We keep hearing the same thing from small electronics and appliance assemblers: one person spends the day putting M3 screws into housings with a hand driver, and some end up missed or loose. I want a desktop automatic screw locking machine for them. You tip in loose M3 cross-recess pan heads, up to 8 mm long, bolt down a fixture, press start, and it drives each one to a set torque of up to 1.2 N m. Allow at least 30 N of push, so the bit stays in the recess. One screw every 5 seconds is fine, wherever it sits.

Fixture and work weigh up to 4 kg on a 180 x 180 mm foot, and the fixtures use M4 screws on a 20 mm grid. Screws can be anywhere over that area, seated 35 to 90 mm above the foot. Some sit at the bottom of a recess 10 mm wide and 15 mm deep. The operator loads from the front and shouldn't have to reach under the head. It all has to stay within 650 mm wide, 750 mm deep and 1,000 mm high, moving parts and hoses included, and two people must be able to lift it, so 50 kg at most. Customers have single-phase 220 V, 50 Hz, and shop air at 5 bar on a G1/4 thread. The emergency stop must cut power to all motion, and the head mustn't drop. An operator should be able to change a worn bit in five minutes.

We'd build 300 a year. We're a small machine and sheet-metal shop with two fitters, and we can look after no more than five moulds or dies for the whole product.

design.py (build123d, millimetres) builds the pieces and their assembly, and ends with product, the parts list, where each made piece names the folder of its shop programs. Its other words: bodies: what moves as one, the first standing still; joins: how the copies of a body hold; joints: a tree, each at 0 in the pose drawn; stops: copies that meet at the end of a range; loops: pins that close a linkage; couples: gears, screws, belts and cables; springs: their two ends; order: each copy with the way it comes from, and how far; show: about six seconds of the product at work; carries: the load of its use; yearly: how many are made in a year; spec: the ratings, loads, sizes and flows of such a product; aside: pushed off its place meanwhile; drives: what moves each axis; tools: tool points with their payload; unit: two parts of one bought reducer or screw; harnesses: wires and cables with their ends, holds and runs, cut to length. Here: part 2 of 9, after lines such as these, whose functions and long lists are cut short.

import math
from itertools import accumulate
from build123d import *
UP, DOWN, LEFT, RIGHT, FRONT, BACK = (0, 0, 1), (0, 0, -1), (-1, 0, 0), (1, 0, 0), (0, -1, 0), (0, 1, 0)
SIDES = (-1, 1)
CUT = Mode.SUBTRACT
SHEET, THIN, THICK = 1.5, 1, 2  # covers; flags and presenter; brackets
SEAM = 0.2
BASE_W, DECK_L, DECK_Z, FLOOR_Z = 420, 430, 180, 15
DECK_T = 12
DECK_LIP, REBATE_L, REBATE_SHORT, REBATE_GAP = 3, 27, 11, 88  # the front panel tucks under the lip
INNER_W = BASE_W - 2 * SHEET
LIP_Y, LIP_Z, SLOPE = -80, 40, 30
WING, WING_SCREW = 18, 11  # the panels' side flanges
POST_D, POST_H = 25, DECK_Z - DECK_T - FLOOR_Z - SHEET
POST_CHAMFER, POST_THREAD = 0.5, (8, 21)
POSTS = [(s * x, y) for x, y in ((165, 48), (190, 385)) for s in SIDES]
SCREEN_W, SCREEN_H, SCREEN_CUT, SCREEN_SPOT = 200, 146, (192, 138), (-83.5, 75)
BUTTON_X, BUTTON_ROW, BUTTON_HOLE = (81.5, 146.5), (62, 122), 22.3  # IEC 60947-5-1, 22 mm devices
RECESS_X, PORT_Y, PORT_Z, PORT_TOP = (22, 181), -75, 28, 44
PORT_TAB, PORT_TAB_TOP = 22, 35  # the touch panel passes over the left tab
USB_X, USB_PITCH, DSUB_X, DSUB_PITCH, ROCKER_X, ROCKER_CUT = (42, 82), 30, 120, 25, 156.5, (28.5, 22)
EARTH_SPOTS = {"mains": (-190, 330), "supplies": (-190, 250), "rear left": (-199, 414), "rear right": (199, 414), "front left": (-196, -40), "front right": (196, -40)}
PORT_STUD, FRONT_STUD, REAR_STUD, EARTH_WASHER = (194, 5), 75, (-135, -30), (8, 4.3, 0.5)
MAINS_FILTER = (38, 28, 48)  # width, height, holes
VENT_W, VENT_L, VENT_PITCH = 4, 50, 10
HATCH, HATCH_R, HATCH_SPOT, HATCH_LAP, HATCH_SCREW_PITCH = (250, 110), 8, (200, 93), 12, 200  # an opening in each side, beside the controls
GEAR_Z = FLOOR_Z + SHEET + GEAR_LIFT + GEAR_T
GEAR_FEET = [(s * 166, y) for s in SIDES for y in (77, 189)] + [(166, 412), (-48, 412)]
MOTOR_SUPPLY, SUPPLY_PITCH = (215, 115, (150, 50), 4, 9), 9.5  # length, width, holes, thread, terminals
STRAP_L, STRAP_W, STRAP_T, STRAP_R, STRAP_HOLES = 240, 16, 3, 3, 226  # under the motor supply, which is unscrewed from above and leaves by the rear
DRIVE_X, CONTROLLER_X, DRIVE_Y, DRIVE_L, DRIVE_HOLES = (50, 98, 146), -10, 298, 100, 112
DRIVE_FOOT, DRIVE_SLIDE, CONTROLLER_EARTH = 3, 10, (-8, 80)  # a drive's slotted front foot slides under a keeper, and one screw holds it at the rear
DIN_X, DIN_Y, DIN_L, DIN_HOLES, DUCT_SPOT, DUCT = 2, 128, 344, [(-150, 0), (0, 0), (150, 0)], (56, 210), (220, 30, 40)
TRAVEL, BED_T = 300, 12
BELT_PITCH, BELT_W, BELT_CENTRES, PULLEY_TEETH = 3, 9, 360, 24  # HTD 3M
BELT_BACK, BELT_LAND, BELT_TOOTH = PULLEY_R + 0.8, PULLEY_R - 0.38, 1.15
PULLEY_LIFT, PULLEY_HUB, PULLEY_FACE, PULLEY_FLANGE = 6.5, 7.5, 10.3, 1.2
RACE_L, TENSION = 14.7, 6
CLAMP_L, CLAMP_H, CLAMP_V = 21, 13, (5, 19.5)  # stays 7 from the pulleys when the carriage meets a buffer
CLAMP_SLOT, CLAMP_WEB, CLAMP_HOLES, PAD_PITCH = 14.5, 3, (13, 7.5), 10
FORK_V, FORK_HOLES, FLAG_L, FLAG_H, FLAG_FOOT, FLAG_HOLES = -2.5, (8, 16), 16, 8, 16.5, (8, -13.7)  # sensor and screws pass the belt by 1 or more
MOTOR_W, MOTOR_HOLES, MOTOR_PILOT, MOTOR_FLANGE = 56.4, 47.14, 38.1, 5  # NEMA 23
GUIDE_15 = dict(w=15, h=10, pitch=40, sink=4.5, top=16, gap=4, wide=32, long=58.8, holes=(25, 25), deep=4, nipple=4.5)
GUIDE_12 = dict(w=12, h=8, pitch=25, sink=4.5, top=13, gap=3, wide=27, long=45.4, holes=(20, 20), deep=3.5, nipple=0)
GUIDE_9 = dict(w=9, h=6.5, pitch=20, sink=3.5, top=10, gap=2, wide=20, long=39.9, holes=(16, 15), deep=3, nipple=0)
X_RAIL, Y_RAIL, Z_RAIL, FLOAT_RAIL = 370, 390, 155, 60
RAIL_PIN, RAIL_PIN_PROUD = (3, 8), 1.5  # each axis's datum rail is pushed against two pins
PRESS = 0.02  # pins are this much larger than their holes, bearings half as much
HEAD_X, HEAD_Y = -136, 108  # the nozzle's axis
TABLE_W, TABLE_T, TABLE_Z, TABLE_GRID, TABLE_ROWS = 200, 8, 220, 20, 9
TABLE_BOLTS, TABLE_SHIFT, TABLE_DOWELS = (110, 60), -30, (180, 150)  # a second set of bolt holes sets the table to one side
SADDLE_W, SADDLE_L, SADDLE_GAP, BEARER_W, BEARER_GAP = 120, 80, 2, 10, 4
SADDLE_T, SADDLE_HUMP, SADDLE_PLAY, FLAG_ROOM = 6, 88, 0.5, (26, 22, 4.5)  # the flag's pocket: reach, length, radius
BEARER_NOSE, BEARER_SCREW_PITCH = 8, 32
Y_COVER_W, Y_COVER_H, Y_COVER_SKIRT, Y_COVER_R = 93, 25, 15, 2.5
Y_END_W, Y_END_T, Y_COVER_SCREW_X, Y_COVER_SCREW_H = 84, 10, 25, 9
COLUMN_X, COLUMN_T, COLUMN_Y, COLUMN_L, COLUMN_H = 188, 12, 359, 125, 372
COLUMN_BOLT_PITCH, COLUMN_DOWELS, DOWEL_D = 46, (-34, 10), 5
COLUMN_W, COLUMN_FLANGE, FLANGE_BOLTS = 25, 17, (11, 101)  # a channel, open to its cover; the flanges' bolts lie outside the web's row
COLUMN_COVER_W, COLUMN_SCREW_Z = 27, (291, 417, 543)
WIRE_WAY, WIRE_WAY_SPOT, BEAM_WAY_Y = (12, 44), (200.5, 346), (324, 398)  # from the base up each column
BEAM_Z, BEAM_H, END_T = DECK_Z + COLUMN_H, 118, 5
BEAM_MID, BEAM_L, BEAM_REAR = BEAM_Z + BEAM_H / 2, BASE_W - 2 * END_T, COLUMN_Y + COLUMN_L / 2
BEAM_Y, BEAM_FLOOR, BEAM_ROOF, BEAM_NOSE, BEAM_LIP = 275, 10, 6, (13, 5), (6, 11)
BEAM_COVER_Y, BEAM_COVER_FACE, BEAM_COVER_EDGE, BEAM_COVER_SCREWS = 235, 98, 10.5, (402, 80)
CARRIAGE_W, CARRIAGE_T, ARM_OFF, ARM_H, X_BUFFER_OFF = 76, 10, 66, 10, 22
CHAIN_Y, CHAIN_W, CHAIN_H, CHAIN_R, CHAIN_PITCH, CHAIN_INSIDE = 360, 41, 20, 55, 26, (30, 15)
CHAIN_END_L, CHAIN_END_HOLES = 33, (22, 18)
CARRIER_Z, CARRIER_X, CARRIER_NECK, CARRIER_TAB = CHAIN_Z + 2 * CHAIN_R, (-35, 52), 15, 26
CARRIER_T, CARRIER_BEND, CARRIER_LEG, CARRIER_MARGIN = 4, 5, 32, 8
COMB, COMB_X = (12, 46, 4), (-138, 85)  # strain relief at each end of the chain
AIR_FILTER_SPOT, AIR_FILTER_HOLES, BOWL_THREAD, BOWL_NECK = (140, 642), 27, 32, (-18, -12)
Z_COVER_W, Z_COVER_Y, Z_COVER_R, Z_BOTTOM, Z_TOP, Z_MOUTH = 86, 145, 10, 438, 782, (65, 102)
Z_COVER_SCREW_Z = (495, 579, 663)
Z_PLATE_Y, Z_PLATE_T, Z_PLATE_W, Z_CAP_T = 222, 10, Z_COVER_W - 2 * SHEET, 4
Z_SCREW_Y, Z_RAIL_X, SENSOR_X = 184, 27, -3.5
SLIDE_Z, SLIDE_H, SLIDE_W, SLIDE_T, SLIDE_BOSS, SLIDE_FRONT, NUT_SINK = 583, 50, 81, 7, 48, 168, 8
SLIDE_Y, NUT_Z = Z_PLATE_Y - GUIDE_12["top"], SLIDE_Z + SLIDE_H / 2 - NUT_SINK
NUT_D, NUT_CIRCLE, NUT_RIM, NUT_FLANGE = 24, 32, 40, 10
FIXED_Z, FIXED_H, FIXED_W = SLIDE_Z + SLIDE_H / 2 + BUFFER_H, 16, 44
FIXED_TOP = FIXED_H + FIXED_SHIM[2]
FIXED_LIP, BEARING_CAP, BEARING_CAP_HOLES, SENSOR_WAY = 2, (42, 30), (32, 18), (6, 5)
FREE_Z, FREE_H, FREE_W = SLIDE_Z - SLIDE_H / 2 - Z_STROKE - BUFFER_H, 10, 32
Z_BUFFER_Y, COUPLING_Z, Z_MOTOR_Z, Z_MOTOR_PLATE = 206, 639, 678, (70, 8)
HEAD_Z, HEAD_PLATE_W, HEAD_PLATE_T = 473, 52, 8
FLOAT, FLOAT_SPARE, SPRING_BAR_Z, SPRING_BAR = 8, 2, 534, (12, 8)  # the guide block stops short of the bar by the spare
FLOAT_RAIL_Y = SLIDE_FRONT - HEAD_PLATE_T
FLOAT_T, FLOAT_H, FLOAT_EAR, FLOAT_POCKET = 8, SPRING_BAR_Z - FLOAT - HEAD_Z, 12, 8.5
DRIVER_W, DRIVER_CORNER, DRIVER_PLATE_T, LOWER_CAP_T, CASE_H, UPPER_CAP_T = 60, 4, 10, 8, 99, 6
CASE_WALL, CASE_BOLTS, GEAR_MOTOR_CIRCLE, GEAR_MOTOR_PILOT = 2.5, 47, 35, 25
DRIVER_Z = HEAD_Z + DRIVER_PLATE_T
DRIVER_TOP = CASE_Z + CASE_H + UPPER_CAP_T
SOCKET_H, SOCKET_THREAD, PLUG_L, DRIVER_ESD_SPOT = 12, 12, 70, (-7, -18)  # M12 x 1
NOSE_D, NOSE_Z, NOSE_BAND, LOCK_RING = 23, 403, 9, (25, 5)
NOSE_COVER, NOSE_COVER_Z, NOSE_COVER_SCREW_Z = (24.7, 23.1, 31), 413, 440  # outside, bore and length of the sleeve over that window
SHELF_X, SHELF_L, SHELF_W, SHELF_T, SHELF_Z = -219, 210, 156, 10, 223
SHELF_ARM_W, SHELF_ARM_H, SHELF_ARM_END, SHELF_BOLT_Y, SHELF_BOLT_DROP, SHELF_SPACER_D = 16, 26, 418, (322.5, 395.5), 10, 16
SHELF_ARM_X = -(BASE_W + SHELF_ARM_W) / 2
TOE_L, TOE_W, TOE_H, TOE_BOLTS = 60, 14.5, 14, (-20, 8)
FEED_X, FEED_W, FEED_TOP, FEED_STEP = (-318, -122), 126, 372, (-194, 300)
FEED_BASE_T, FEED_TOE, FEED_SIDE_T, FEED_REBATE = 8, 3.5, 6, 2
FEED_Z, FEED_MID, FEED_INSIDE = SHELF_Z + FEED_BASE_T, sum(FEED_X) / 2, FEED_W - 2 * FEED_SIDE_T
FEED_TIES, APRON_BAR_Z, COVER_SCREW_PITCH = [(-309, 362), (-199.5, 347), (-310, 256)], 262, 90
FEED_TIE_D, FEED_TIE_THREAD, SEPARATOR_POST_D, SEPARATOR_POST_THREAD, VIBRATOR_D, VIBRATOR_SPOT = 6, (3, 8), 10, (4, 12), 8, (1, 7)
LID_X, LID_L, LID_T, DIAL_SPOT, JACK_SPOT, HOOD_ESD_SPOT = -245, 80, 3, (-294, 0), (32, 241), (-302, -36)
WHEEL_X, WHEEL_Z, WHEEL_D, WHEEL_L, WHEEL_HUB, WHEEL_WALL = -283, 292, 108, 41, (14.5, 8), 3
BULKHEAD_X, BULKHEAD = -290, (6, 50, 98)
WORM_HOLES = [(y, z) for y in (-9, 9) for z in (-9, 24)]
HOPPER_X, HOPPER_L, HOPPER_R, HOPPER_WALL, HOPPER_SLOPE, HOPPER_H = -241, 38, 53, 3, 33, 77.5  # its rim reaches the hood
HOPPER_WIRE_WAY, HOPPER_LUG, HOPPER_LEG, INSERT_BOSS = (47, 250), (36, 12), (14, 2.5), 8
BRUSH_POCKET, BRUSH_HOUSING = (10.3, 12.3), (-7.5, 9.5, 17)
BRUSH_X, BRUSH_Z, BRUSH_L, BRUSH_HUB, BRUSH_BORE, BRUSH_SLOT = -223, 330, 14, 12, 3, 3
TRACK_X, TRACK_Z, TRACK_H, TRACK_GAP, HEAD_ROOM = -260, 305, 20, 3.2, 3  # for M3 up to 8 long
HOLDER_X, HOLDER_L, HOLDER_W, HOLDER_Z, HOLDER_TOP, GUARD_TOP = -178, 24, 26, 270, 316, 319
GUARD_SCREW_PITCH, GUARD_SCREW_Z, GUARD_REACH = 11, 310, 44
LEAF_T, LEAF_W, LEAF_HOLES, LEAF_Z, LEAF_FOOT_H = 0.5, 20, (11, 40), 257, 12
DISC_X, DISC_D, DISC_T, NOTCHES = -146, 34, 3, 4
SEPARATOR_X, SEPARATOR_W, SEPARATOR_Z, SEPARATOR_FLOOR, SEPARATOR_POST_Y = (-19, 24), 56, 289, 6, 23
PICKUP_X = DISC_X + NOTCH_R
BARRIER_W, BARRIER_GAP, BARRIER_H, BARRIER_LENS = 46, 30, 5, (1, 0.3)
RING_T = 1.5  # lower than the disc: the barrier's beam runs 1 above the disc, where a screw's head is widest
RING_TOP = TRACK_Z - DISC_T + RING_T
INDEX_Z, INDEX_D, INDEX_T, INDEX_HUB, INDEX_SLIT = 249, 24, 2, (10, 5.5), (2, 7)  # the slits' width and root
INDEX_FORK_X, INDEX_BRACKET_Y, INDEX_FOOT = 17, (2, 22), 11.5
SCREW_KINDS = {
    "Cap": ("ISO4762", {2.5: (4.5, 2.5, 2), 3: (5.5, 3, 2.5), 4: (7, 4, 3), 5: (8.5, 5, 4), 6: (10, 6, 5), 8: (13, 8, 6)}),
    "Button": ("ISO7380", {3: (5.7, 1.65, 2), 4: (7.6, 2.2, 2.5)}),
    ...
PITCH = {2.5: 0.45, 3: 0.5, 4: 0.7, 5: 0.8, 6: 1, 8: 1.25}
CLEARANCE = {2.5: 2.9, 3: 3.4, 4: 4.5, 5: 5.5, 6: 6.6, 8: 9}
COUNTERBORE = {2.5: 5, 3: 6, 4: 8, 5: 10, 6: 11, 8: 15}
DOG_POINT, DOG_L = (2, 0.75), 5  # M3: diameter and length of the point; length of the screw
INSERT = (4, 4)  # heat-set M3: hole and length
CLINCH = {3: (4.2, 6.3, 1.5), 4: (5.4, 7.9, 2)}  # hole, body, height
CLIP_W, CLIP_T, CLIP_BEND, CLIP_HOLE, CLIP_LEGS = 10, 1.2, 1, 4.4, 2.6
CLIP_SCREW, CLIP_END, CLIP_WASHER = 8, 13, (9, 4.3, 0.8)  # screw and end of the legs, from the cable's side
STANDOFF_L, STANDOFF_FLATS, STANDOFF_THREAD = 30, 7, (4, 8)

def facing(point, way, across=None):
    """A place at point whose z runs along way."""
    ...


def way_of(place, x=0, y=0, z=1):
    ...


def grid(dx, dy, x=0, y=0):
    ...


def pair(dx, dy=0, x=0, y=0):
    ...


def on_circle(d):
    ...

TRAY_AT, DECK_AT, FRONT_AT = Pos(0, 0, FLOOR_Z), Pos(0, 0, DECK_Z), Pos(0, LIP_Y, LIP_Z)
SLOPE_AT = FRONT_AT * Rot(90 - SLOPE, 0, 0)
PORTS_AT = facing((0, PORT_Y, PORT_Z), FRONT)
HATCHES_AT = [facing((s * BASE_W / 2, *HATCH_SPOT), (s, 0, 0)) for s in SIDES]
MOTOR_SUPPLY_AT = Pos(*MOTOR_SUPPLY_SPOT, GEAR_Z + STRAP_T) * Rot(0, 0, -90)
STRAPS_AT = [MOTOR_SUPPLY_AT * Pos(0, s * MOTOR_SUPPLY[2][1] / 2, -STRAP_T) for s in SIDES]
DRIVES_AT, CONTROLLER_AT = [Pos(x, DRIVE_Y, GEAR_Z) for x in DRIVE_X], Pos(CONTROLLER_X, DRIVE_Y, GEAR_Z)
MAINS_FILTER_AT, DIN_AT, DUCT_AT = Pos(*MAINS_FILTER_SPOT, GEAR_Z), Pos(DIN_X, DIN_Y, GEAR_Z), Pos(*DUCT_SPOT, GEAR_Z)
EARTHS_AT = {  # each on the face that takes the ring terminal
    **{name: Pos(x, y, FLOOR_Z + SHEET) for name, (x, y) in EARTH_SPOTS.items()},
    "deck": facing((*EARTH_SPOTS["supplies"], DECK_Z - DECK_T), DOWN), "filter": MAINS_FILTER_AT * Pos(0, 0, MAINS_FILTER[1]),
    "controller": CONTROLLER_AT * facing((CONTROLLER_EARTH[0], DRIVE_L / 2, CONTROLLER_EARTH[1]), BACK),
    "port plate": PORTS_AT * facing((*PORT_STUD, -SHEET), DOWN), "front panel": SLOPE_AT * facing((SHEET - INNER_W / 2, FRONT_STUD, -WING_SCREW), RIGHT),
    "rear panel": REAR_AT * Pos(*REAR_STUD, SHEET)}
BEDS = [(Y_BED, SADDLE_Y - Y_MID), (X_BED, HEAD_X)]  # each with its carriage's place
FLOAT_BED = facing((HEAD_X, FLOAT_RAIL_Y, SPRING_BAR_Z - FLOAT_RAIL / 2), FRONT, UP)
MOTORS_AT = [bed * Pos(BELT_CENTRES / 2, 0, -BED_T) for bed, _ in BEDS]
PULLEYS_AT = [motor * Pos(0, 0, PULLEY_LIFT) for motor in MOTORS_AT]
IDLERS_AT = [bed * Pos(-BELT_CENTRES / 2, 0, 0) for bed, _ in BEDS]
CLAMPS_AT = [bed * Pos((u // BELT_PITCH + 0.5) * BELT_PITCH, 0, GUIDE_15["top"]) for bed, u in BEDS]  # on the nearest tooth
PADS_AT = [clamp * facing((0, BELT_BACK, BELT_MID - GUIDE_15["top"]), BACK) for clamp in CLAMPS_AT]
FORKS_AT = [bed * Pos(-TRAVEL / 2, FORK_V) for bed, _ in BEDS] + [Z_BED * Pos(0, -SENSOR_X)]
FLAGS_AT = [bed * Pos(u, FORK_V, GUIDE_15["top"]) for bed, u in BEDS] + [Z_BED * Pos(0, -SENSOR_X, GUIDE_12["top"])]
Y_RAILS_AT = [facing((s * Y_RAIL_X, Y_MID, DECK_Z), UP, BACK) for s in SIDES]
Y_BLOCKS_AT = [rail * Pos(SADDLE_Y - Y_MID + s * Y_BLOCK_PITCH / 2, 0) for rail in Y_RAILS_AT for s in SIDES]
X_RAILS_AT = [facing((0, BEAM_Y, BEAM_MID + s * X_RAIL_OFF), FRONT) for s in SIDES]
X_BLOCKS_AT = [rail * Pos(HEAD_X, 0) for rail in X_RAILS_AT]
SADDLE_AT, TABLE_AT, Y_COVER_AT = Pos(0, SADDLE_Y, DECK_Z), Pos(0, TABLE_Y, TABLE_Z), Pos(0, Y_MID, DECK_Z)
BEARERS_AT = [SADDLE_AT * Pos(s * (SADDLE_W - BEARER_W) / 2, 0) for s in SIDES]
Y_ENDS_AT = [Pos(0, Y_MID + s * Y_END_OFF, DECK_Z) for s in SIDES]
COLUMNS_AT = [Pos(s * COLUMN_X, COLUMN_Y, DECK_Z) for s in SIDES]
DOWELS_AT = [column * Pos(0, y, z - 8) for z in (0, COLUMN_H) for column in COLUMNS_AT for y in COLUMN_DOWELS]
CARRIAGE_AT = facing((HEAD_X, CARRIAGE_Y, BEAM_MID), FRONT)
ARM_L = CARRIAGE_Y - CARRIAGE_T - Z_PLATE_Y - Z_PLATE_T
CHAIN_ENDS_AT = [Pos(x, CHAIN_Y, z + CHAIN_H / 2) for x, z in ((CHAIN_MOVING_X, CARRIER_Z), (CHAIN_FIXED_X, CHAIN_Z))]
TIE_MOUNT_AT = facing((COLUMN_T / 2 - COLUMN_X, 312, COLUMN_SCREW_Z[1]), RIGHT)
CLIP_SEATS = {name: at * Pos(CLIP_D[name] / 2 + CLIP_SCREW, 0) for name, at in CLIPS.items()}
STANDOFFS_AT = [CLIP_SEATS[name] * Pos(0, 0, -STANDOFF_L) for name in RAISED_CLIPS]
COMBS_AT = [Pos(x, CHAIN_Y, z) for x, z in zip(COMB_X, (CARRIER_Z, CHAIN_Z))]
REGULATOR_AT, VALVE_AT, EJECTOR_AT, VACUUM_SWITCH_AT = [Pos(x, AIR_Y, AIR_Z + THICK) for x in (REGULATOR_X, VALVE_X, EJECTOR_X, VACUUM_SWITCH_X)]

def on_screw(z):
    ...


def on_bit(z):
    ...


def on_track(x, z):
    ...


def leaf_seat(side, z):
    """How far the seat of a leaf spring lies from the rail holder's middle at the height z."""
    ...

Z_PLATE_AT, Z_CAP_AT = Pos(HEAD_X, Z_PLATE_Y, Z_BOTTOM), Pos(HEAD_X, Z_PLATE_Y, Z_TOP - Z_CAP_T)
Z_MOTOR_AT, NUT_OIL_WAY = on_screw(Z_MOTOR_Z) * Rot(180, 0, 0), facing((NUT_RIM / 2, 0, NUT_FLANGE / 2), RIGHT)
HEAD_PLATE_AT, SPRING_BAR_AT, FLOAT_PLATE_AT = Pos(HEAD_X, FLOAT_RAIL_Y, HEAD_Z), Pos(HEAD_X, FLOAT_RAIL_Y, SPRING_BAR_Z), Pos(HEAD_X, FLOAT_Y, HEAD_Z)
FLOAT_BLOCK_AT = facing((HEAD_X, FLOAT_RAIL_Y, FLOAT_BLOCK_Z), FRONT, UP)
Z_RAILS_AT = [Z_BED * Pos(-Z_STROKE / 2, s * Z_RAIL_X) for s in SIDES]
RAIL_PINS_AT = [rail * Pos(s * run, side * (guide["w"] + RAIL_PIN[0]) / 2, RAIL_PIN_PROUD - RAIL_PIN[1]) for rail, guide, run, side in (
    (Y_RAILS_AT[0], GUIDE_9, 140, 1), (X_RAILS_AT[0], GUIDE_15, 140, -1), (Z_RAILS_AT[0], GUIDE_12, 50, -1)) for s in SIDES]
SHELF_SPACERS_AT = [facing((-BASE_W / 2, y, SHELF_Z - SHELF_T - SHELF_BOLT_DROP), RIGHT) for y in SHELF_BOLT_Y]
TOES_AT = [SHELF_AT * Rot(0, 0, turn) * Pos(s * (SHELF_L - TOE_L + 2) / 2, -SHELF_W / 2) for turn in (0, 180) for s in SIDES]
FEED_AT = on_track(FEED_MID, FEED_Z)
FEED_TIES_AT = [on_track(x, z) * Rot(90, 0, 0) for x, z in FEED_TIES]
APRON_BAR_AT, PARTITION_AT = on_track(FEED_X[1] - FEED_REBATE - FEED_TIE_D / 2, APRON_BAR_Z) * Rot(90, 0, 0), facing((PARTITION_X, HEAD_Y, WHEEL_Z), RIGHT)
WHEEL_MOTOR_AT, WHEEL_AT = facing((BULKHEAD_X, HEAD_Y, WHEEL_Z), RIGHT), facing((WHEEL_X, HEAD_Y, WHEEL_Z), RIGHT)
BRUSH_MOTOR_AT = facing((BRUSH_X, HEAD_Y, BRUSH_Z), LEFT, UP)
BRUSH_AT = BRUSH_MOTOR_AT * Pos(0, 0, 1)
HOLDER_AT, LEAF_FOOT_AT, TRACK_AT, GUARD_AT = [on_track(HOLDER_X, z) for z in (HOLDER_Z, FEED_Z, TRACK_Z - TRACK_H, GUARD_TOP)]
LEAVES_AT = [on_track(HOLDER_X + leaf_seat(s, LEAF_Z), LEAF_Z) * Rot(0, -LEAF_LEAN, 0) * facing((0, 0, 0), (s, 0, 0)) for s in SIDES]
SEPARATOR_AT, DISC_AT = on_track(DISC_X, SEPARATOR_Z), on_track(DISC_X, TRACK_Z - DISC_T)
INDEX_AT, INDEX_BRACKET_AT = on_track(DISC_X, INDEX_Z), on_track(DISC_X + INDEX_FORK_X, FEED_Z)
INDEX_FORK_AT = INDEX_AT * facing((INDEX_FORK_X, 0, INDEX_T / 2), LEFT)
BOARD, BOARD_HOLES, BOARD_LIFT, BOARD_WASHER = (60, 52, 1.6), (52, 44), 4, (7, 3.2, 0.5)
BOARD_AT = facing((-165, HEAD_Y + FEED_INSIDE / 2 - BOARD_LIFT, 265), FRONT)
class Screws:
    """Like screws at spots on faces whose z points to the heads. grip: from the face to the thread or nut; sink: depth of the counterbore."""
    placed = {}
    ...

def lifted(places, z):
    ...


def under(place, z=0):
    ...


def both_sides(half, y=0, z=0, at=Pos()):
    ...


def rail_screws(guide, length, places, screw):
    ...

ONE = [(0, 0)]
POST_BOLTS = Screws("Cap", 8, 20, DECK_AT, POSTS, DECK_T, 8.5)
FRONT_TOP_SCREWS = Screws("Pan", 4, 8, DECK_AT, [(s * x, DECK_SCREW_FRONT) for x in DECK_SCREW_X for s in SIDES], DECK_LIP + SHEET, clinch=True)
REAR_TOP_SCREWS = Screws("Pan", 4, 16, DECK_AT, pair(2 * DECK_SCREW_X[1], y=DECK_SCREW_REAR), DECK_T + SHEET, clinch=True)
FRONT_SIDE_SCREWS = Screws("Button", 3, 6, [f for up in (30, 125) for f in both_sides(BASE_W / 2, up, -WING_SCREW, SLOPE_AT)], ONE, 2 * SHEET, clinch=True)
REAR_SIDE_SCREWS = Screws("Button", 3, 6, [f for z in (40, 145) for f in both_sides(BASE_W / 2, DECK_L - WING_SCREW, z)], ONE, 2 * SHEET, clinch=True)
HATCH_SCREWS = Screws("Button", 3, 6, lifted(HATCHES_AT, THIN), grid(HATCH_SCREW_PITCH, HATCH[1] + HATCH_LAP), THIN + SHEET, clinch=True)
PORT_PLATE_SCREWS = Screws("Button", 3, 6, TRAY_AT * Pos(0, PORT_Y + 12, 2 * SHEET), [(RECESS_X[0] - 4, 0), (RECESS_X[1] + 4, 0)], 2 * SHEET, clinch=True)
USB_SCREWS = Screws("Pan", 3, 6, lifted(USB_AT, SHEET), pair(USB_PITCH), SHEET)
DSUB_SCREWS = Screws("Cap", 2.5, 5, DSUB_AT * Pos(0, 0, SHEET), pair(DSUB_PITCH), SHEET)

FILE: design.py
GEAR_SCREWS = Screws("Pan", 4, 16, Pos(0, 0, GEAR_Z), GEAR_FEET, GEAR_Z - FLOOR_Z, clinch=True)
EARTH_SCREWS = Screws("Pan", 4, 8, TRAY_AT * Pos(0, 0, SHEET + EARTH_WASHER[2]), EARTH_SPOTS.values(), SHEET + EARTH_WASHER[2], clinch=True)
DECK_EARTH_SCREW, FILTER_EARTH_SCREW, CONTROLLER_EARTH_SCREW = [
    Screws("Pan", 4, 8, EARTHS_AT[name] * Pos(0, 0, EARTH_WASHER[2]), ONE, EARTH_WASHER[2]) for name in ("deck", "filter", "controller")]
MOTOR_SUPPLY_SCREWS = Screws("Sunk", 4, 6, under(MOTOR_SUPPLY_AT, STRAP_T), grid(*MOTOR_SUPPLY[2]), STRAP_T)  # screws may enter the supply by 3 only
STRAP_SCREWS = Screws("Button", 4, 8, lifted(STRAPS_AT, STRAP_T), pair(STRAP_HOLES), STRAP_T)
DRIVE_SCREWS = Screws("Button", 4, 8, lifted([*DRIVES_AT, CONTROLLER_AT], DRIVE_FOOT), [(0, DRIVE_HOLES / 2)], DRIVE_FOOT)
MAINS_FILTER_SCREWS = Screws("Button", 4, 6, MAINS_FILTER_AT * Pos(0, 0, 1), pair(MAINS_FILTER[2]), 1)
DIN_SCREWS, DUCT_SCREWS = [Screws("Button", 4, 6, at * Pos(0, 0, 1), spots, 1) for at, spots in ((DIN_AT, DIN_HOLES), (DUCT_AT, pair(DUCT[0] - 30)))]

MOTOR_SCREWS = [Screws("Cap", 4, 12, under(motor, MOTOR_FLANGE), grid(MOTOR_HOLES, MOTOR_HOLES), MOTOR_FLANGE) for motor in (*MOTORS_AT, Z_MOTOR_AT)]
PULLEY_SCREWS = [Screws("Set", 4, 4, pulley * facing((8, 0, PULLEY_HUB / 2), RIGHT), ONE, 0, 0.5) for pulley in PULLEYS_AT]
IDLER_BOLTS = [Screws("Cap", 5, 35, idler * Pos(0, 0, 1 + RACE_L), ONE, 1 + RACE_L + BED_T) for idler in IDLERS_AT]
PAD_SCREWS = [Screws("Dog", 3, DOG_L, pad * Pos(0, 0, CLAMP_V[1] - BELT_BACK), pair(PAD_PITCH), 0, CLAMP_V[1] - BELT_BACK - THICK - DOG_L + DOG_POINT[1]) for pad in PADS_AT]
CLAMP_SCREWS = [Screws("Cap", 3, length, clamp * Pos(0, CLAMP_HOLES[1], t), pair(CLAMP_HOLES[0]), t, 3.2) for clamp, t, length in zip(CLAMPS_AT, (SADDLE_T, CARRIAGE_T), (10, 12))]
FORK_SCREWS = [Screws("Button", 3, 8, fork * Pos(0, 0, 3), [(u, 0) for u in FORK_HOLES], 3) for fork in FORKS_AT]
FLAG_SCREWS = [Screws("Button", 3, 6, under(flag, THIN), pair(FLAG_HOLES[0], y=FLAG_HOLES[1]), THIN) for flag in FLAGS_AT]
Y_RAIL_SCREWS, X_RAIL_SCREWS = rail_screws(GUIDE_9, Y_RAIL, Y_RAILS_AT, 10), rail_screws(GUIDE_15, X_RAIL, X_RAILS_AT, 12)
SQUARE_15, SQUARE_12, SQUARE_9 = [grid(*guide["holes"]) for guide in (GUIDE_15, GUIDE_12, GUIDE_9)]
SADDLE_H = GUIDE_15["top"] + SADDLE_T  # belt clamp and flag hang as high over the bed as on the X carriage
SADDLE_SCREWS = Screws("Cap", 3, 10, lifted(Y_BLOCKS_AT, SADDLE_H), SQUARE_9, SADDLE_H - GUIDE_9["top"], 4.7)
BEARER_SCREWS = Screws("Sunk", 4, 16, [under(bearer, -SADDLE_GAP) for bearer in BEARERS_AT], [*ONE, *pair(0, 2 * BEARER_SCREW_PITCH)], SADDLE_T)
TABLE_SCREWS = Screws("Cap", 5, 12, TABLE_AT, grid(*TABLE_BOLTS), TABLE_T, 5.2)
Y_END_SCREWS = Screws("Cap", 4, 25, lifted(Y_ENDS_AT, Y_COVER_H - SHEET), pair(24), Y_COVER_H - SHEET, 6)
Y_COVER_FRONT_SCREWS = Screws("Pan", 4, 8, Y_ENDS_AT[0] * facing((0, -Y_END_T / 2 - SHEET, Y_COVER_SCREW_H), FRONT), pair(2 * Y_COVER_SCREW_X), SHEET)
Y_COVER_REAR_SCREWS = Screws("Button", 4, 8, Y_ENDS_AT[1] * Pos(0, 0, Y_COVER_H), pair(2 * Y_COVER_SCREW_X), SHEET)

COLUMN_THREADS = [column * Pos(s * x, y) for s, column in zip(SIDES, COLUMNS_AT) for x, y in [*ONE, *pair(0, 2 * COLUMN_BOLT_PITCH), *pair(0, FLANGE_BOLTS[1], FLANGE_BOLTS[0])]]
COLUMN_BOLTS = Screws("Cap", 6, 25, [under(foot, DECK_T) for foot in COLUMN_THREADS], ONE, DECK_T)
BEAM_BOLTS = Screws("Cap", 6, 25, lifted(COLUMN_THREADS, COLUMN_H + BEAM_FLOOR), ONE, BEAM_FLOOR)
COLUMN_COVER_SCREWS = Screws("Pan", 4, 8, [facing((a * COLUMN_X, COLUMN_Y + b * (COLUMN_L / 2 + SHEET), z), (0, b, 0)) for a in SIDES for b in SIDES for z in COLUMN_SCREW_Z], ONE, SHEET)
CARRIAGE_SCREWS = Screws("Cap", 3, 10, lifted(X_BLOCKS_AT, GUIDE_15["top"] + CARRIAGE_T), SQUARE_15, CARRIAGE_T, 3.2)
END_SPOTS = [(BEAM_Y + BED_T / 2, BEAM_MID + s * 52) for s in SIDES] + [(BEAM_WAY_Y[1] + 4, BEAM_Z + BEAM_FLOOR / 2 + 0.5)]
END_SCREWS = Screws("Sunk", 4, 12, [f for y, z in END_SPOTS for f in both_sides(BASE_W / 2, y, z)], ONE, END_T)
BEAM_FRONT_SCREWS = Screws("Pan", 4, 8, facing((0, BEAM_COVER_Y, BEAM_MID), FRONT), grid(*BEAM_COVER_SCREWS), SHEET)
LIP_ROWS = (BEAM_Z + BEAM_FLOOR + BEAM_LIP[1] / 2, BEAM_Z + BEAM_H - BEAM_ROOF - BEAM_LIP[1] / 2)
BEAM_BACK_SCREWS = Screws("Pan", 4, 8, [facing((0, BEAM_REAR + SHEET, z), BACK) for z in LIP_ROWS], pair(340), SHEET)
AIR_SCREWS = Screws("Pan", 4, 10, facing((0, BEAM_REAR + SHEET + THICK, LIP_ROWS[0]), BACK), [(-110, 0), (-20, 0), (100, 0)], SHEET + THICK)
AIR_FILTER_SCREWS = Screws("Pan", 4, 10, facing((AIR_FILTER_SPOT[0], BEAM_REAR + SHEET + THICK, LIP_ROWS[1]), BACK), pair(AIR_FILTER_HOLES), SHEET + THICK)
VALVE_SCREWS, EJECTOR_SCREWS, VACUUM_SWITCH_SCREWS = [Screws("Button", 3, 6, under(unit, THICK), pair(0, 20), THICK) for unit in (VALVE_AT, EJECTOR_AT, VACUUM_SWITCH_AT)]
CHAIN_SCREWS = [Screws("Sunk", 3, length, end * Pos(CHAIN_END_HOLES[0], 0, -CHAIN_INSIDE[1] / 2), pair(0, CHAIN_END_HOLES[1]), (CHAIN_H - CHAIN_INSIDE[1]) / 2)
                for end, length in zip(CHAIN_ENDS_AT, (6, 8))]
COMB_SCREWS = [Screws("Button", 3, 8, comb * Pos(0, 0, COMB[2]), pair(0, COMB[1] - 7), COMB[2]) for comb in COMBS_AT]
ARM_BOLTS = Screws("Cap", 5, 35, under(CARRIAGE_AT), grid(30, 2 * ARM_OFF), CARRIAGE_T + ARM_L)


def behind_z_plate(z, off=0):
    return facing((HEAD_X, Z_PLATE_Y + Z_PLATE_T + off, z), BACK)


CARRIER_SCREWS = Screws("Cap", 4, 10, behind_z_plate(CARRIER_Z - CARRIER_LEG + 8, CARRIER_T), pair(30, x=(CARRIER_X[0] + CARRIER_NECK) / 2), CARRIER_T)
Z_RAIL_SCREWS, FLOAT_RAIL_SCREWS = rail_screws(GUIDE_12, Z_RAIL, Z_RAILS_AT, 10), rail_screws(GUIDE_12, FLOAT_RAIL, [FLOAT_BED], 10)
FIXED_SCREWS = Screws("Cap", 5, 16, behind_z_plate(FIXED_Z + FIXED_H / 2), pair(28), Z_PLATE_T, 5.2)
FREE_SCREWS = Screws("Cap", 4, 16, behind_z_plate(FREE_Z - FREE_H / 2), pair(20), Z_PLATE_T, 4.2)
MOTOR_PLATE_SCREWS = Screws("Cap", 4, 16, behind_z_plate(Z_MOTOR_Z - Z_MOTOR_PLATE[1] / 2), pair(60), Z_PLATE_T, 4.2)
SLIDE_OUTER_SCREWS = Screws("Cap", 3, 10, facing((HEAD_X, SLIDE_Y - SLIDE_T, SLIDE_Z), FRONT), grid(2 * Z_RAIL_X + GUIDE_12["holes"][1], GUIDE_12["holes"][0]), SLIDE_T)
SLIDE_INNER_SCREWS = Screws("Cap", 3, 40, facing((HEAD_X, SLIDE_FRONT, SLIDE_Z), FRONT), grid(2 * Z_RAIL_X - GUIDE_12["holes"][1], GUIDE_12["holes"][0]), SLIDE_Y - SLIDE_FRONT, 4)
NUT_SCREWS = Screws("Cap", 4, 16, on_screw(NUT_Z + NUT_FLANGE), on_circle(NUT_CIRCLE), NUT_FLANGE)
BEARING_CAP_SCREWS = Screws("Button", 3, 8, on_screw(FIXED_Z + FIXED_TOP + THICK), grid(*BEARING_CAP_HOLES), THICK)
COUPLING_FACES = [facing((12, -8, z), RIGHT) for z in (4.5, 25.5)]
COUPLING_SCREWS = Screws("Cap", 3, 10, [on_screw(COUPLING_Z) * face for face in COUPLING_FACES], ONE, 12.5, 8.5)
Z_CAP_SCREWS = Screws("Sunk", 3, 10, Z_CAP_AT * Pos(0, Z_PLATE_T / 2, Z_CAP_T), pair(50), Z_CAP_T)
Z_COVER_SCREWS = Screws("Button", 3, 6, [f for z in Z_COVER_SCREW_Z for f in both_sides(Z_COVER_W / 2, Z_PLATE_Y + Z_PLATE_T / 2, z, Pos(HEAD_X, 0))], ONE, SHEET)
HEAD_PLATE_SCREWS = Screws("Cap", 4, 12, facing((HEAD_X, FLOAT_RAIL_Y, SLIDE_Z - 9.5), FRONT), grid(38, 19), HEAD_PLATE_T, 4.2)
SPRING_BAR_SCREWS = Screws("Cap", 3, 16, SPRING_BAR_AT * facing((0, -SPRING_BAR[0], SPRING_BAR[1] / 2), FRONT), pair(22), SPRING_BAR[0], 3.2)
FLOAT_SCREWS = Screws("Cap", 3, 8, FLOAT_BLOCK_AT * Pos(0, 0, GUIDE_12["top"] + FLOAT_T), SQUARE_12, FLOAT_T, 3)
DRIVER_PLATE_SCREWS = Screws("Cap", 4, 12, FLOAT_PLATE_AT * facing((0, 0, DRIVER_PLATE_T / 2), BACK), pair(20), FLOAT_T, 4.2)
DRIVER_SCREWS = Screws("Cap", 3, 25, under(on_bit(HEAD_Z)), grid(CASE_BOLTS, CASE_BOLTS), DRIVER_PLATE_T + LOWER_CAP_T, 3.2)
UPPER_CAP_SCREWS = Screws("Cap", 3, 10, on_bit(DRIVER_TOP), grid(CASE_BOLTS, CASE_BOLTS), UPPER_CAP_T, 3.2)
DRIVER_ESD_SCREW = Screws("Cap", 3, 6, on_bit(DRIVER_TOP), [DRIVER_ESD_SPOT], 0)  # on bare metal: the test point of the driver's earth
GEAR_MOTOR_SCREWS = Screws("Cap", 3, 10, under(on_bit(DRIVER_Z)), on_circle(GEAR_MOTOR_CIRCLE), LOWER_CAP_T, 3.2)
NOSE_COVER_SCREW = Screws("Button", 3, 4, on_bit(NOSE_COVER_SCREW_Z) * facing((0, NOSE_COVER[0] / 2, 0), BACK), ONE, (NOSE_COVER[0] - NOSE_D) / 2)
TIE_MOUNT_SCREW = Screws("Button", 3, 6, TIE_MOUNT_AT * Pos(0, 0, 2), ONE, 2)
CLIP_GRIP = CLIP_LEGS + CLIP_WASHER[2]
CLIP_SCREWS = {name: Screws("Button", 4, 8, seat * Pos(0, 0, CLIP_GRIP), ONE, CLIP_GRIP) for name, seat in CLIP_SEATS.items()}

SHELF_SPACER_L = BASE_W / 2 - COLUMN_X - COLUMN_T / 2
SHELF_ARM_BOLTS = Screws("Cap", 6, 35, [under(spacer, SHELF_ARM_W) for spacer in SHELF_SPACERS_AT], ONE, SHELF_ARM_W + SHELF_SPACER_L, 8)
SHELF_SCREWS = Screws("Cap", 6, 16, on_track(SHELF_ARM_X, SHELF_Z), [(0, y) for y in (-50, 0, 50)], SHELF_T, 6.2)
TOE_SCREWS = Screws("Cap", 4, 20, lifted(TOES_AT, TOE_H), [(x, 6) for x in TOE_BOLTS], TOE_H)


def below_feed(x):
    return under(on_track(x, SHELF_Z))


FEED_SIDE_SCREWS = Screws("Cap", 3, 12, below_feed(FEED_MID), grid(150, FEED_W - FEED_SIDE_T), FEED_BASE_T, 3.2)
BULKHEAD_SCREWS = Screws("Cap", 3, 12, below_feed(BULKHEAD_X + BULKHEAD[0] / 2), pair(0, 36), FEED_BASE_T, 3.2)
HOPPER_SCREWS = Screws("Cap", 3, 8, below_feed(HOPPER_X + HOPPER_LEG[0] / 2), pair(0, 2 * HOPPER_LUG[0]), FEED_BASE_T, 4.2, insert=True)
LEAF_FOOT_SCREWS = Screws("Cap", 3, 12, below_feed(HOLDER_X + round(leaf_seat(0, FEED_Z + LEAF_FOOT_H / 2))), pair(0, 16), FEED_BASE_T, 3.2)
SEPARATOR_FOOT_SCREWS = Screws("Cap", 4, 12, below_feed(DISC_X), pair(0, 2 * SEPARATOR_POST_Y), FEED_BASE_T, 4.2)
SEPARATOR_H = TRACK_Z - DISC_T - SEPARATOR_Z
SEPARATOR_SCREWS = Screws("Cap", 4, 25, DISC_AT * Pos(0, 0, RING_T), pair(0, 2 * SEPARATOR_POST_Y), RING_T + SEPARATOR_H)
FEED_TIE_SCREWS = Screws("Sunk", 3, 12, [tie * Rot(turn, 0, 0) * Pos(0, 0, FEED_W / 2) for turn in (0, 180) for tie in (*FEED_TIES_AT, APRON_BAR_AT)], ONE, FEED_SIDE_T)
HOOD_SCREWS, APRON_SCREWS = [Screws("Button", 3, 6, face, pair(COVER_SCREW_PITCH), THIN) for face in both_sides((FEED_X[1] - FEED_X[0]) / 2 - 1, 0, -FEED_BASE_T / 2 + 0.5, FEED_AT)]
APRON_BAR_SCREWS = Screws("Button", 3, 6, facing((FEED_X[1] - 1, HEAD_Y, APRON_BAR_Z), RIGHT), pair(COVER_SCREW_PITCH), THIN)
WHEEL_MOTOR_SCREWS = Screws("Cap", 3, 8, WHEEL_MOTOR_AT * Pos(0, 0, BULKHEAD[0]), WORM_HOLES, BULKHEAD[0], 3.2)
HOOD_STEP_SCREWS = Screws("Button", 3, 6, facing((FEED_STEP[0] - 1, HEAD_Y, FEED_STEP[1] + 10), RIGHT), pair(2 * HOPPER_LUG[0]), THIN, insert=True)
APRON_TOP_SCREWS = Screws("Button", 3, 6, on_track(FEED_STEP[0] + 6, FEED_STEP[1] - 1), pair(0, 2 * HOPPER_LUG[0]), THIN, insert=True)
HOOD_ESD_SCREW = Screws("Cap", 3, 6, on_track(0, FEED_TOP - 1), [HOOD_ESD_SPOT], THIN, clinch=True)  # takes the bench's ESD lead
WHEEL_SCREW = Screws("Set", 3, 4, WHEEL_AT * facing((WHEEL_HUB[0] / 2, 0, WHEEL_HUB[1] / 2), RIGHT), ONE, 0, 0.75, insert=True)
BRUSH_SCREW = Screws("Set", 3, 4, BRUSH_AT * facing((BRUSH_HUB / 2, 0, 4), RIGHT), ONE, 0, 1)
BRUSH_MOTOR_SCREW = Screws("Set", 3, 4, BRUSH_MOTOR_AT * facing((BRUSH_HOUSING[1], 0, -5), RIGHT), ONE, 0, 0.5, insert=True)
LEAF_SCREWS = Screws("Button", 3, 6, lifted(LEAVES_AT, LEAF_T), grid(*LEAF_HOLES), LEAF_T)
VIBRATOR_SCREW = Screws("Set", 3, 3, HOLDER_AT * Pos(VIBRATOR_SPOT[0], 8.5, 2 * VIBRATOR_SPOT[1]), ONE, 0)
TRACK_SCREWS = Screws("Cap", 3, 12, TRACK_AT * facing((0, TRACK_GAP / 2 + THICK, 4.5), BACK), pair(14), TRACK_GAP + 2 * THICK)
GUARD_SCREWS = Screws("Cap", 3, 6, facing((HOLDER_X, HEAD_Y - HOLDER_W / 2 - THIN, GUARD_SCREW_Z), FRONT), pair(GUARD_SCREW_PITCH), THIN)
DISC_MOTOR_SCREWS = Screws("Cap", 2.5, 6, SEPARATOR_AT * Pos(0, 0, SEPARATOR_H), grid(23, 23), SEPARATOR_H, SEPARATOR_H - 3)
DISC_SCREW = Screws("Set", 3, 4, DISC_AT * facing((6, 0, -3.5), RIGHT), ONE, 0)
INDEX_SCREW = Screws("Set", 3, 3, INDEX_AT * facing((INDEX_HUB[0] / 2, 0, INDEX_T + 3), RIGHT), ONE, 0)
INDEX_FORK_SCREWS = Screws("Button", 3, 6, INDEX_FORK_AT * Pos(0, 0, 3), [(u, 0) for u in FORK_HOLES], 3)
INDEX_FOOT_SCREWS = Screws("Cap", 3, 8, below_feed(DISC_X + INDEX_FORK_X - INDEX_FOOT + 4), pair(0, 10, y=sum(INDEX_BRACKET_Y) / 2), FEED_BASE_T, 3.2)

RING_SCREWS = Screws("Button", 3, 6, DISC_AT * Pos(-12, 0, RING_T), pair(0, 42), RING_T)
BARRIER_AT = on_track(PICKUP_X, RING_TOP)
BARRIER_SCREWS = Screws("Sunk", 3, 12, BARRIER_AT * Pos(3.5, 0, BARRIER_H), pair(0, (BARRIER_W + BARRIER_GAP) / 2), BARRIER_H + RING_T)
IN_HOPPER = (HOPPER_SCREWS, HOOD_STEP_SCREWS, APRON_TOP_SCREWS, BRUSH_MOTOR_SCREW)
BOARD_SCREWS = Screws("Pan", 3, 12, BOARD_AT * Pos(0, 0, BOARD[2] + BOARD_WASHER[2]), grid(*BOARD_HOLES), BOARD_WASHER[2] + BOARD[2] + BOARD_LIFT)


# ---- Features that many pieces share; each works on the part being built
def span(size):
    return size if isinstance(size, tuple) else (-size / 2, size / 2)


def block(x, y, z, mode=Mode.ADD, r=0, on=Pos()):
    """A rectangle with corners of radius r, extruded along z. Each size is (from, to), or a width about the middle."""
    (x0, x1), (y0, y1), (z0, z1) = sorted(span(x)), sorted(span(y)), sorted(span(z))
    with BuildSketch(Plane(on * Pos((x0 + x1) / 2, (y0 + y1) / 2, z0))) as outline:
        RectangleRounded(x1 - x0, y1 - y0, r) if r else Rectangle(x1 - x0, y1 - y0)
    extrude(outline.sketch, amount=z1 - z0, dir=way_of(on), mode=mode)


def boss(d, z, spots=ONE, mode=Mode.ADD, on=Pos()):
    z0, z1 = sorted(span(z))
    with Locations(*[place * Pos(x, y, (z0 + z1) / 2) for place in (on if isinstance(on, list) else [on]) for x, y in spots]):
        Cylinder(d / 2, z1 - z0, mode=mode)


def bore(d, z, spots=ONE, on=Pos()):
    boss(d, z, spots, CUT, on)


def hexagon(flats, z, mode=Mode.ADD):
    with BuildSketch(Plane.XY.offset(z[0])) as outline:
        RegularPolygon(flats / 2, 6, major_radius=False)
    extrude(outline.sketch, amount=z[1] - z[0], mode=mode)


def slots(length, width, z, spots=ONE, turn=0, on=Pos()):
    with BuildSketch(Plane(on * Pos(0, 0, z[0]))) as outline:
        with Locations(*spots):
            SlotOverall(length, width, rotation=turn)
    extrude(outline.sketch, amount=z[1] - z[0], dir=way_of(on), mode=CUT)


def outline_of(points):
    """A face through points (x, y), or (x, y, radius) where the corner is round."""
    face = Face(Wire.make_polygon([p[:2] for p in points]))
    for x, y, radius in (p for p in points if len(p) == 3):
        face = face.fillet_2d(radius, [face.vertices().sort_by_distance((x, y, 0))[0]])
    return face


def prism(plane, points, along, mode=Mode.ADD):
    start, end = span(along)
    extrude(plane.offset(start) * outline_of(points), amount=end - start, dir=plane.z_dir, mode=mode)


def turned(points, mode=Mode.ADD):
    """Revolves the half section through points (diameter, z) about z."""
    revolve(Plane.XZ * outline_of([(p[0] / 2, *p[1:]) for p in points]), Axis.Z, mode=mode)


def folded(plane, points, t, along, radii=None):
    """Bent sheet. One face runs through points and the metal lies to its left; inside radii are t unless given."""
    corners = [Vector(*p) for p in points]
    ways = [(b - a).normalized() for a, b in zip(corners, corners[1:])]
    lefts = [Vector(-w.Y, w.X) for w in ways]
    edges = [Edge.make_line(corners[k], corners[k] + lefts[k] * t) for k in (0, -1)]
    for depth in (0, t):
        here = corners[0] + lefts[0] * depth
        for k, inside in enumerate(radii or [t] * (len(points) - 2)):
            turn = math.atan2(ways[k].cross(ways[k + 1]).Z, ways[k].dot(ways[k + 1]))
            hand, radius = math.copysign(1, turn), inside + t * (turn > 0)
            centre = corners[k + 1] - ways[k] * radius * math.tan(abs(turn) / 2) + lefts[k] * hand * radius
            a, b, c = [centre - left.normalized() * (hand * radius - depth) for left in (lefts[k], lefts[k] + lefts[k + 1], lefts[k + 1])]
            edges += [Edge.make_line(here, a), Edge.make_three_point_arc(a, b, c)]
            here = c
        edges.append(Edge.make_line(here, corners[-1] + lefts[-1] * depth))
    start, end = sorted(span(along))
    extrude(plane.offset(start) * Face(Wire.combine(edges, 1e-6)[0]), amount=end - start, dir=plane.z_dir)


def seen_from(at, places):
    return [at.inverse() * place for place in places]


def clearance_holes(at, *fastenings):
    """Through holes, with their counterbores or countersinks, in the piece that stands at at."""
    for screws in fastenings:
        faces = seen_from(at, screws.faces)
        bore(CLEARANCE[screws.d], (-screws.grip, 0), on=faces)
        if screws.sink:
            bore(COUNTERBORE[screws.d], (-screws.sink, 0), on=faces)
        if screws.kind == "Sunk":
            head = SCREW_KINDS["Sunk"][1][screws.d][0] / 2
            with Locations(*faces):
                Cone(0, head, head, align=(Align.CENTER, Align.CENTER, Align.MAX), mode=CUT)


def thread_depth(screws):
    return math.ceil(2 * (screws.length + screws.sink - screws.grip + 1.5 * PITCH[screws.d])) / 2


def blind_thread(d, depth, faces):
    """A tapped hole whose drill runs two pitches past the thread."""
    bore(d, (-depth, 0), on=faces)
    bore(d - PITCH[d], (-depth - 2 * PITCH[d], 0), on=faces)


def tapped_holes(at, *fastenings, through=0):
    """Blind threads that end 1.5 pitches past the screws' tips, or threads of the length given."""
    for screws in fastenings:
        faces = seen_from(at, lifted(screws.faces, -screws.grip))
        bore(screws.d, (-through, 0), on=faces) if through else blind_thread(screws.d, thread_depth(screws), faces)


def clinch_holes(at, *fastenings):
    for screws in fastenings:
        bore(CLINCH[screws.d][0], (-screws.grip, 0), on=seen_from(at, screws.faces))


def stud_hole(at, name):
    """For a panel's flush earth stud, M4."""
    bore(4, (-SHEET, 0), on=at.inverse() * EARTHS_AT[name])


def insert_holes(at, *fastenings):
    for screws in fastenings:
        bore(INSERT[0], (-thread_depth(screws), 1), on=seen_from(at, lifted(screws.faces, -screws.grip)))


# ---- Base
def make_tray():
    """Floor and sides in one sheet; cooling air comes in through the floor."""
    half, top, low = BASE_W / 2, DECK_Z - DECK_LIP - SEAM - FLOOR_Z, DECK_Z - DECK_T - SEAM - FLOOR_Z
    crest = LIP_Y + (top + FLOOR_Z - LIP_Z) * math.tan(math.radians(SLOPE))
    with BuildPart() as tray:
        folded(Plane.XZ, [(-half, top), (-half, 0), (half, 0), (half, top)], SHEET, (-DECK_L, -LIP_Y))
        prism(Plane.YZ, [(LIP_Y, LIP_Z - FLOOR_Z), (crest, top), (LIP_Y, top)], BASE_W, CUT)
        block(BASE_W, (REBATE_L - SEAM, DECK_L), (low, top), CUT)
        block(BASE_W, (LIP_Y, LIP_Y + SHEET + SEAM), (0, 2 * SHEET + 0.5), CUT)
        block(RECESS_X, (LIP_Y, PORT_Y + SHEET + SEAM), (0, SHEET), CUT)
        slots(VENT_L, VENT_W, (0, SHEET), [(k * VENT_PITCH, 20) for k in range(-12, 13)], 90)
        bore(CLEARANCE[8], (0, SHEET), POSTS)
        for hatch in seen_from(TRAY_AT, HATCHES_AT):
            block(*HATCH, (-SHEET, 0), CUT, HATCH_R, hatch)
        clearance_holes(TRAY_AT, FRONT_SIDE_SCREWS, REAR_SIDE_SCREWS)
        clinch_holes(TRAY_AT, PORT_PLATE_SCREWS, GEAR_SCREWS, EARTH_SCREWS, HATCH_SCREWS)
    return tray.part


def make_side_hatch():
    """Opens on the drives' plugs and the terminals; its screws earth it, on bare seats."""
    with BuildPart() as hatch:
        block(HATCH[0] + HATCH_LAP, HATCH[1] + 2 * HATCH_LAP, (0, THIN), r=HATCH_R)
        clearance_holes(HATCHES_AT[0], HATCH_SCREWS)
    return hatch.part


def make_post():
    with BuildPart() as post:
        boss(POST_D, (0, POST_H))
        chamfer(post.edges().filter_by(GeomType.CIRCLE), POST_CHAMFER)
        blind_thread(*POST_THREAD, [Pos(0, 0, POST_H), under(Pos())])
    return post.part


def rail_pin_holes(at, k, t):
    top = RAIL_PIN[1] - RAIL_PIN_PROUD
    bore(RAIL_PIN[0] - PRESS, (top - t, top), on=seen_from(at, RAIL_PINS_AT[2 * k:2 * k + 2]))


def belt_bed_holes(at, k):
    """What a bed has for its belt axis: NEMA 23 mount, tension slot, rail pins, and the home sensor's screws and lead."""
    bed = at.inverse() * BEDS[k][0]
    bore(MOTOR_PILOT + 0.1, (-BED_T, 0), [(BELT_CENTRES / 2, 0)], bed)
    slots(CLEARANCE[5] + TENSION, CLEARANCE[5], (-BED_T, 0), [(1 - BELT_CENTRES / 2, 0)], on=bed)
    slots(16, 6, (-BED_T, 0), [(31 - TRAVEL / 2, FORK_V)], on=bed)
    rail_pin_holes(at, k, BED_T + 1)
    tapped_holes(at, MOTOR_SCREWS[k], FORK_SCREWS[k], through=BED_T)


def make_deck():
    with BuildPart() as deck:
        block(BASE_W, (0, DECK_L), (-DECK_T, 0))
        half, neck = BASE_W / 2, REBATE_GAP / 2
        prism(Plane.XY, [(-half, 0), (half, 0), (half, REBATE_L), (neck, REBATE_L, 6.5), (neck, REBATE_SHORT), (-neck, REBATE_SHORT),
                         (-neck, REBATE_L, 6.5), (-half, REBATE_L)], (-DECK_T, -DECK_LIP), CUT)
        belt_bed_holes(DECK_AT, 0)
        slots(WIRE_WAY[1], WIRE_WAY[0], (-DECK_T, 0), pair(2 * WIRE_WAY_SPOT[0], y=WIRE_WAY_SPOT[1]), 90)
        bore(DOWEL_D, (-4, 8), on=seen_from(DECK_AT, DOWELS_AT[:4]))
        clearance_holes(DECK_AT, POST_BOLTS, FRONT_TOP_SCREWS, REAR_TOP_SCREWS, COLUMN_BOLTS)
        tapped_holes(DECK_AT, Y_RAIL_SCREWS, Y_END_SCREWS, through=DECK_T)
        tapped_holes(DECK_AT, DECK_EARTH_SCREW)
        blind_thread(STANDOFF_THREAD[0], STANDOFF_THREAD[1] + 1, seen_from(DECK_AT, STANDOFFS_AT[-1:]))
    return deck.part


def side_wings(on, length):
    """Folds a relieved flange back from each side of the panel whose outer face is on."""
    half = INNER_W / 2
    for s in SIDES:
        block((s * half, s * (half - 2 * SHEET - 0.5)), (length[0] - SHEET, length[1] + SHEET), (-SHEET, 0), CUT, on=on)
    folded(Plane(on * Rot(90, 0, 0)), [(half, -WING), (half, 0), (-half, 0), (-half, -WING)], SHEET, (-length[1], -length[0]))


def make_front_panel():
    rise = DECK_Z - DECK_LIP - LIP_Z
    slope = FRONT_AT.inverse() * SLOPE_AT
    with BuildPart() as panel:
        folded(Plane.YZ, [(REBATE_L - 2 - LIP_Y, rise), (rise * math.tan(math.radians(SLOPE)), rise), (0, 0), (0, FLOOR_Z - LIP_Z)], SHEET, INNER_W)
        side_wings(slope, (3, 153))
        block(REBATE_GAP + 4, (REBATE_SHORT - 1 - LIP_Y, REBATE_L - LIP_Y), (rise - SHEET, rise), CUT)
        block(RECESS_X, (0, SHEET), (FLOOR_Z - LIP_Z, -1), CUT)
        block(*SCREEN_CUT, (-SHEET, 0), CUT, on=slope * Pos(*SCREEN_SPOT))
        bore(BUTTON_HOLE, (-SHEET, 0), [(x, y) for x in BUTTON_X for y in BUTTON_ROW], slope)
        clinch_holes(FRONT_AT, FRONT_TOP_SCREWS, FRONT_SIDE_SCREWS)
        stud_hole(FRONT_AT, "front panel")
    return panel.part


def make_port_plate():
    top, foot = PORT_TOP - PORT_Z, FLOOR_Z + SHEET - PORT_Z
    left, right = RECESS_X[0] + 1, RECESS_X[1] - 1
    with BuildPart() as plate:
        block((left, right), (foot + 2 * SHEET + 0.5, top), (-SHEET, 0))
        block((left + SHEET, right - SHEET), (FLOOR_Z - PORT_Z, top), (-SHEET, 0))
        for tab, high in (((left - PORT_TAB, left), PORT_TAB_TOP - PORT_Z), ((right, right + PORT_TAB), top)):
            folded(Plane.YZ, [(high, 0), (foot, 0), (foot, -WING)], SHEET, tab)
        for x in USB_X:
            block(15, 7.5, (-SHEET, 0), CUT, on=Pos(x, 0))  # USB A
        prism(Plane.XY.shift_origin((DSUB_X, 0)), [(-10, 4.6, 2), (-8.4, -4.6, 2), (8.4, -4.6, 2), (10, 4.6, 2)], (-SHEET, 0), CUT)  # D-sub 9
        block(*ROCKER_CUT, (-SHEET, 0), CUT, on=Pos(ROCKER_X, 0))
        clearance_holes(PORTS_AT, USB_SCREWS, DSUB_SCREWS, PORT_PLATE_SCREWS)
        stud_hole(PORTS_AT, "port plate")
    return plate.part
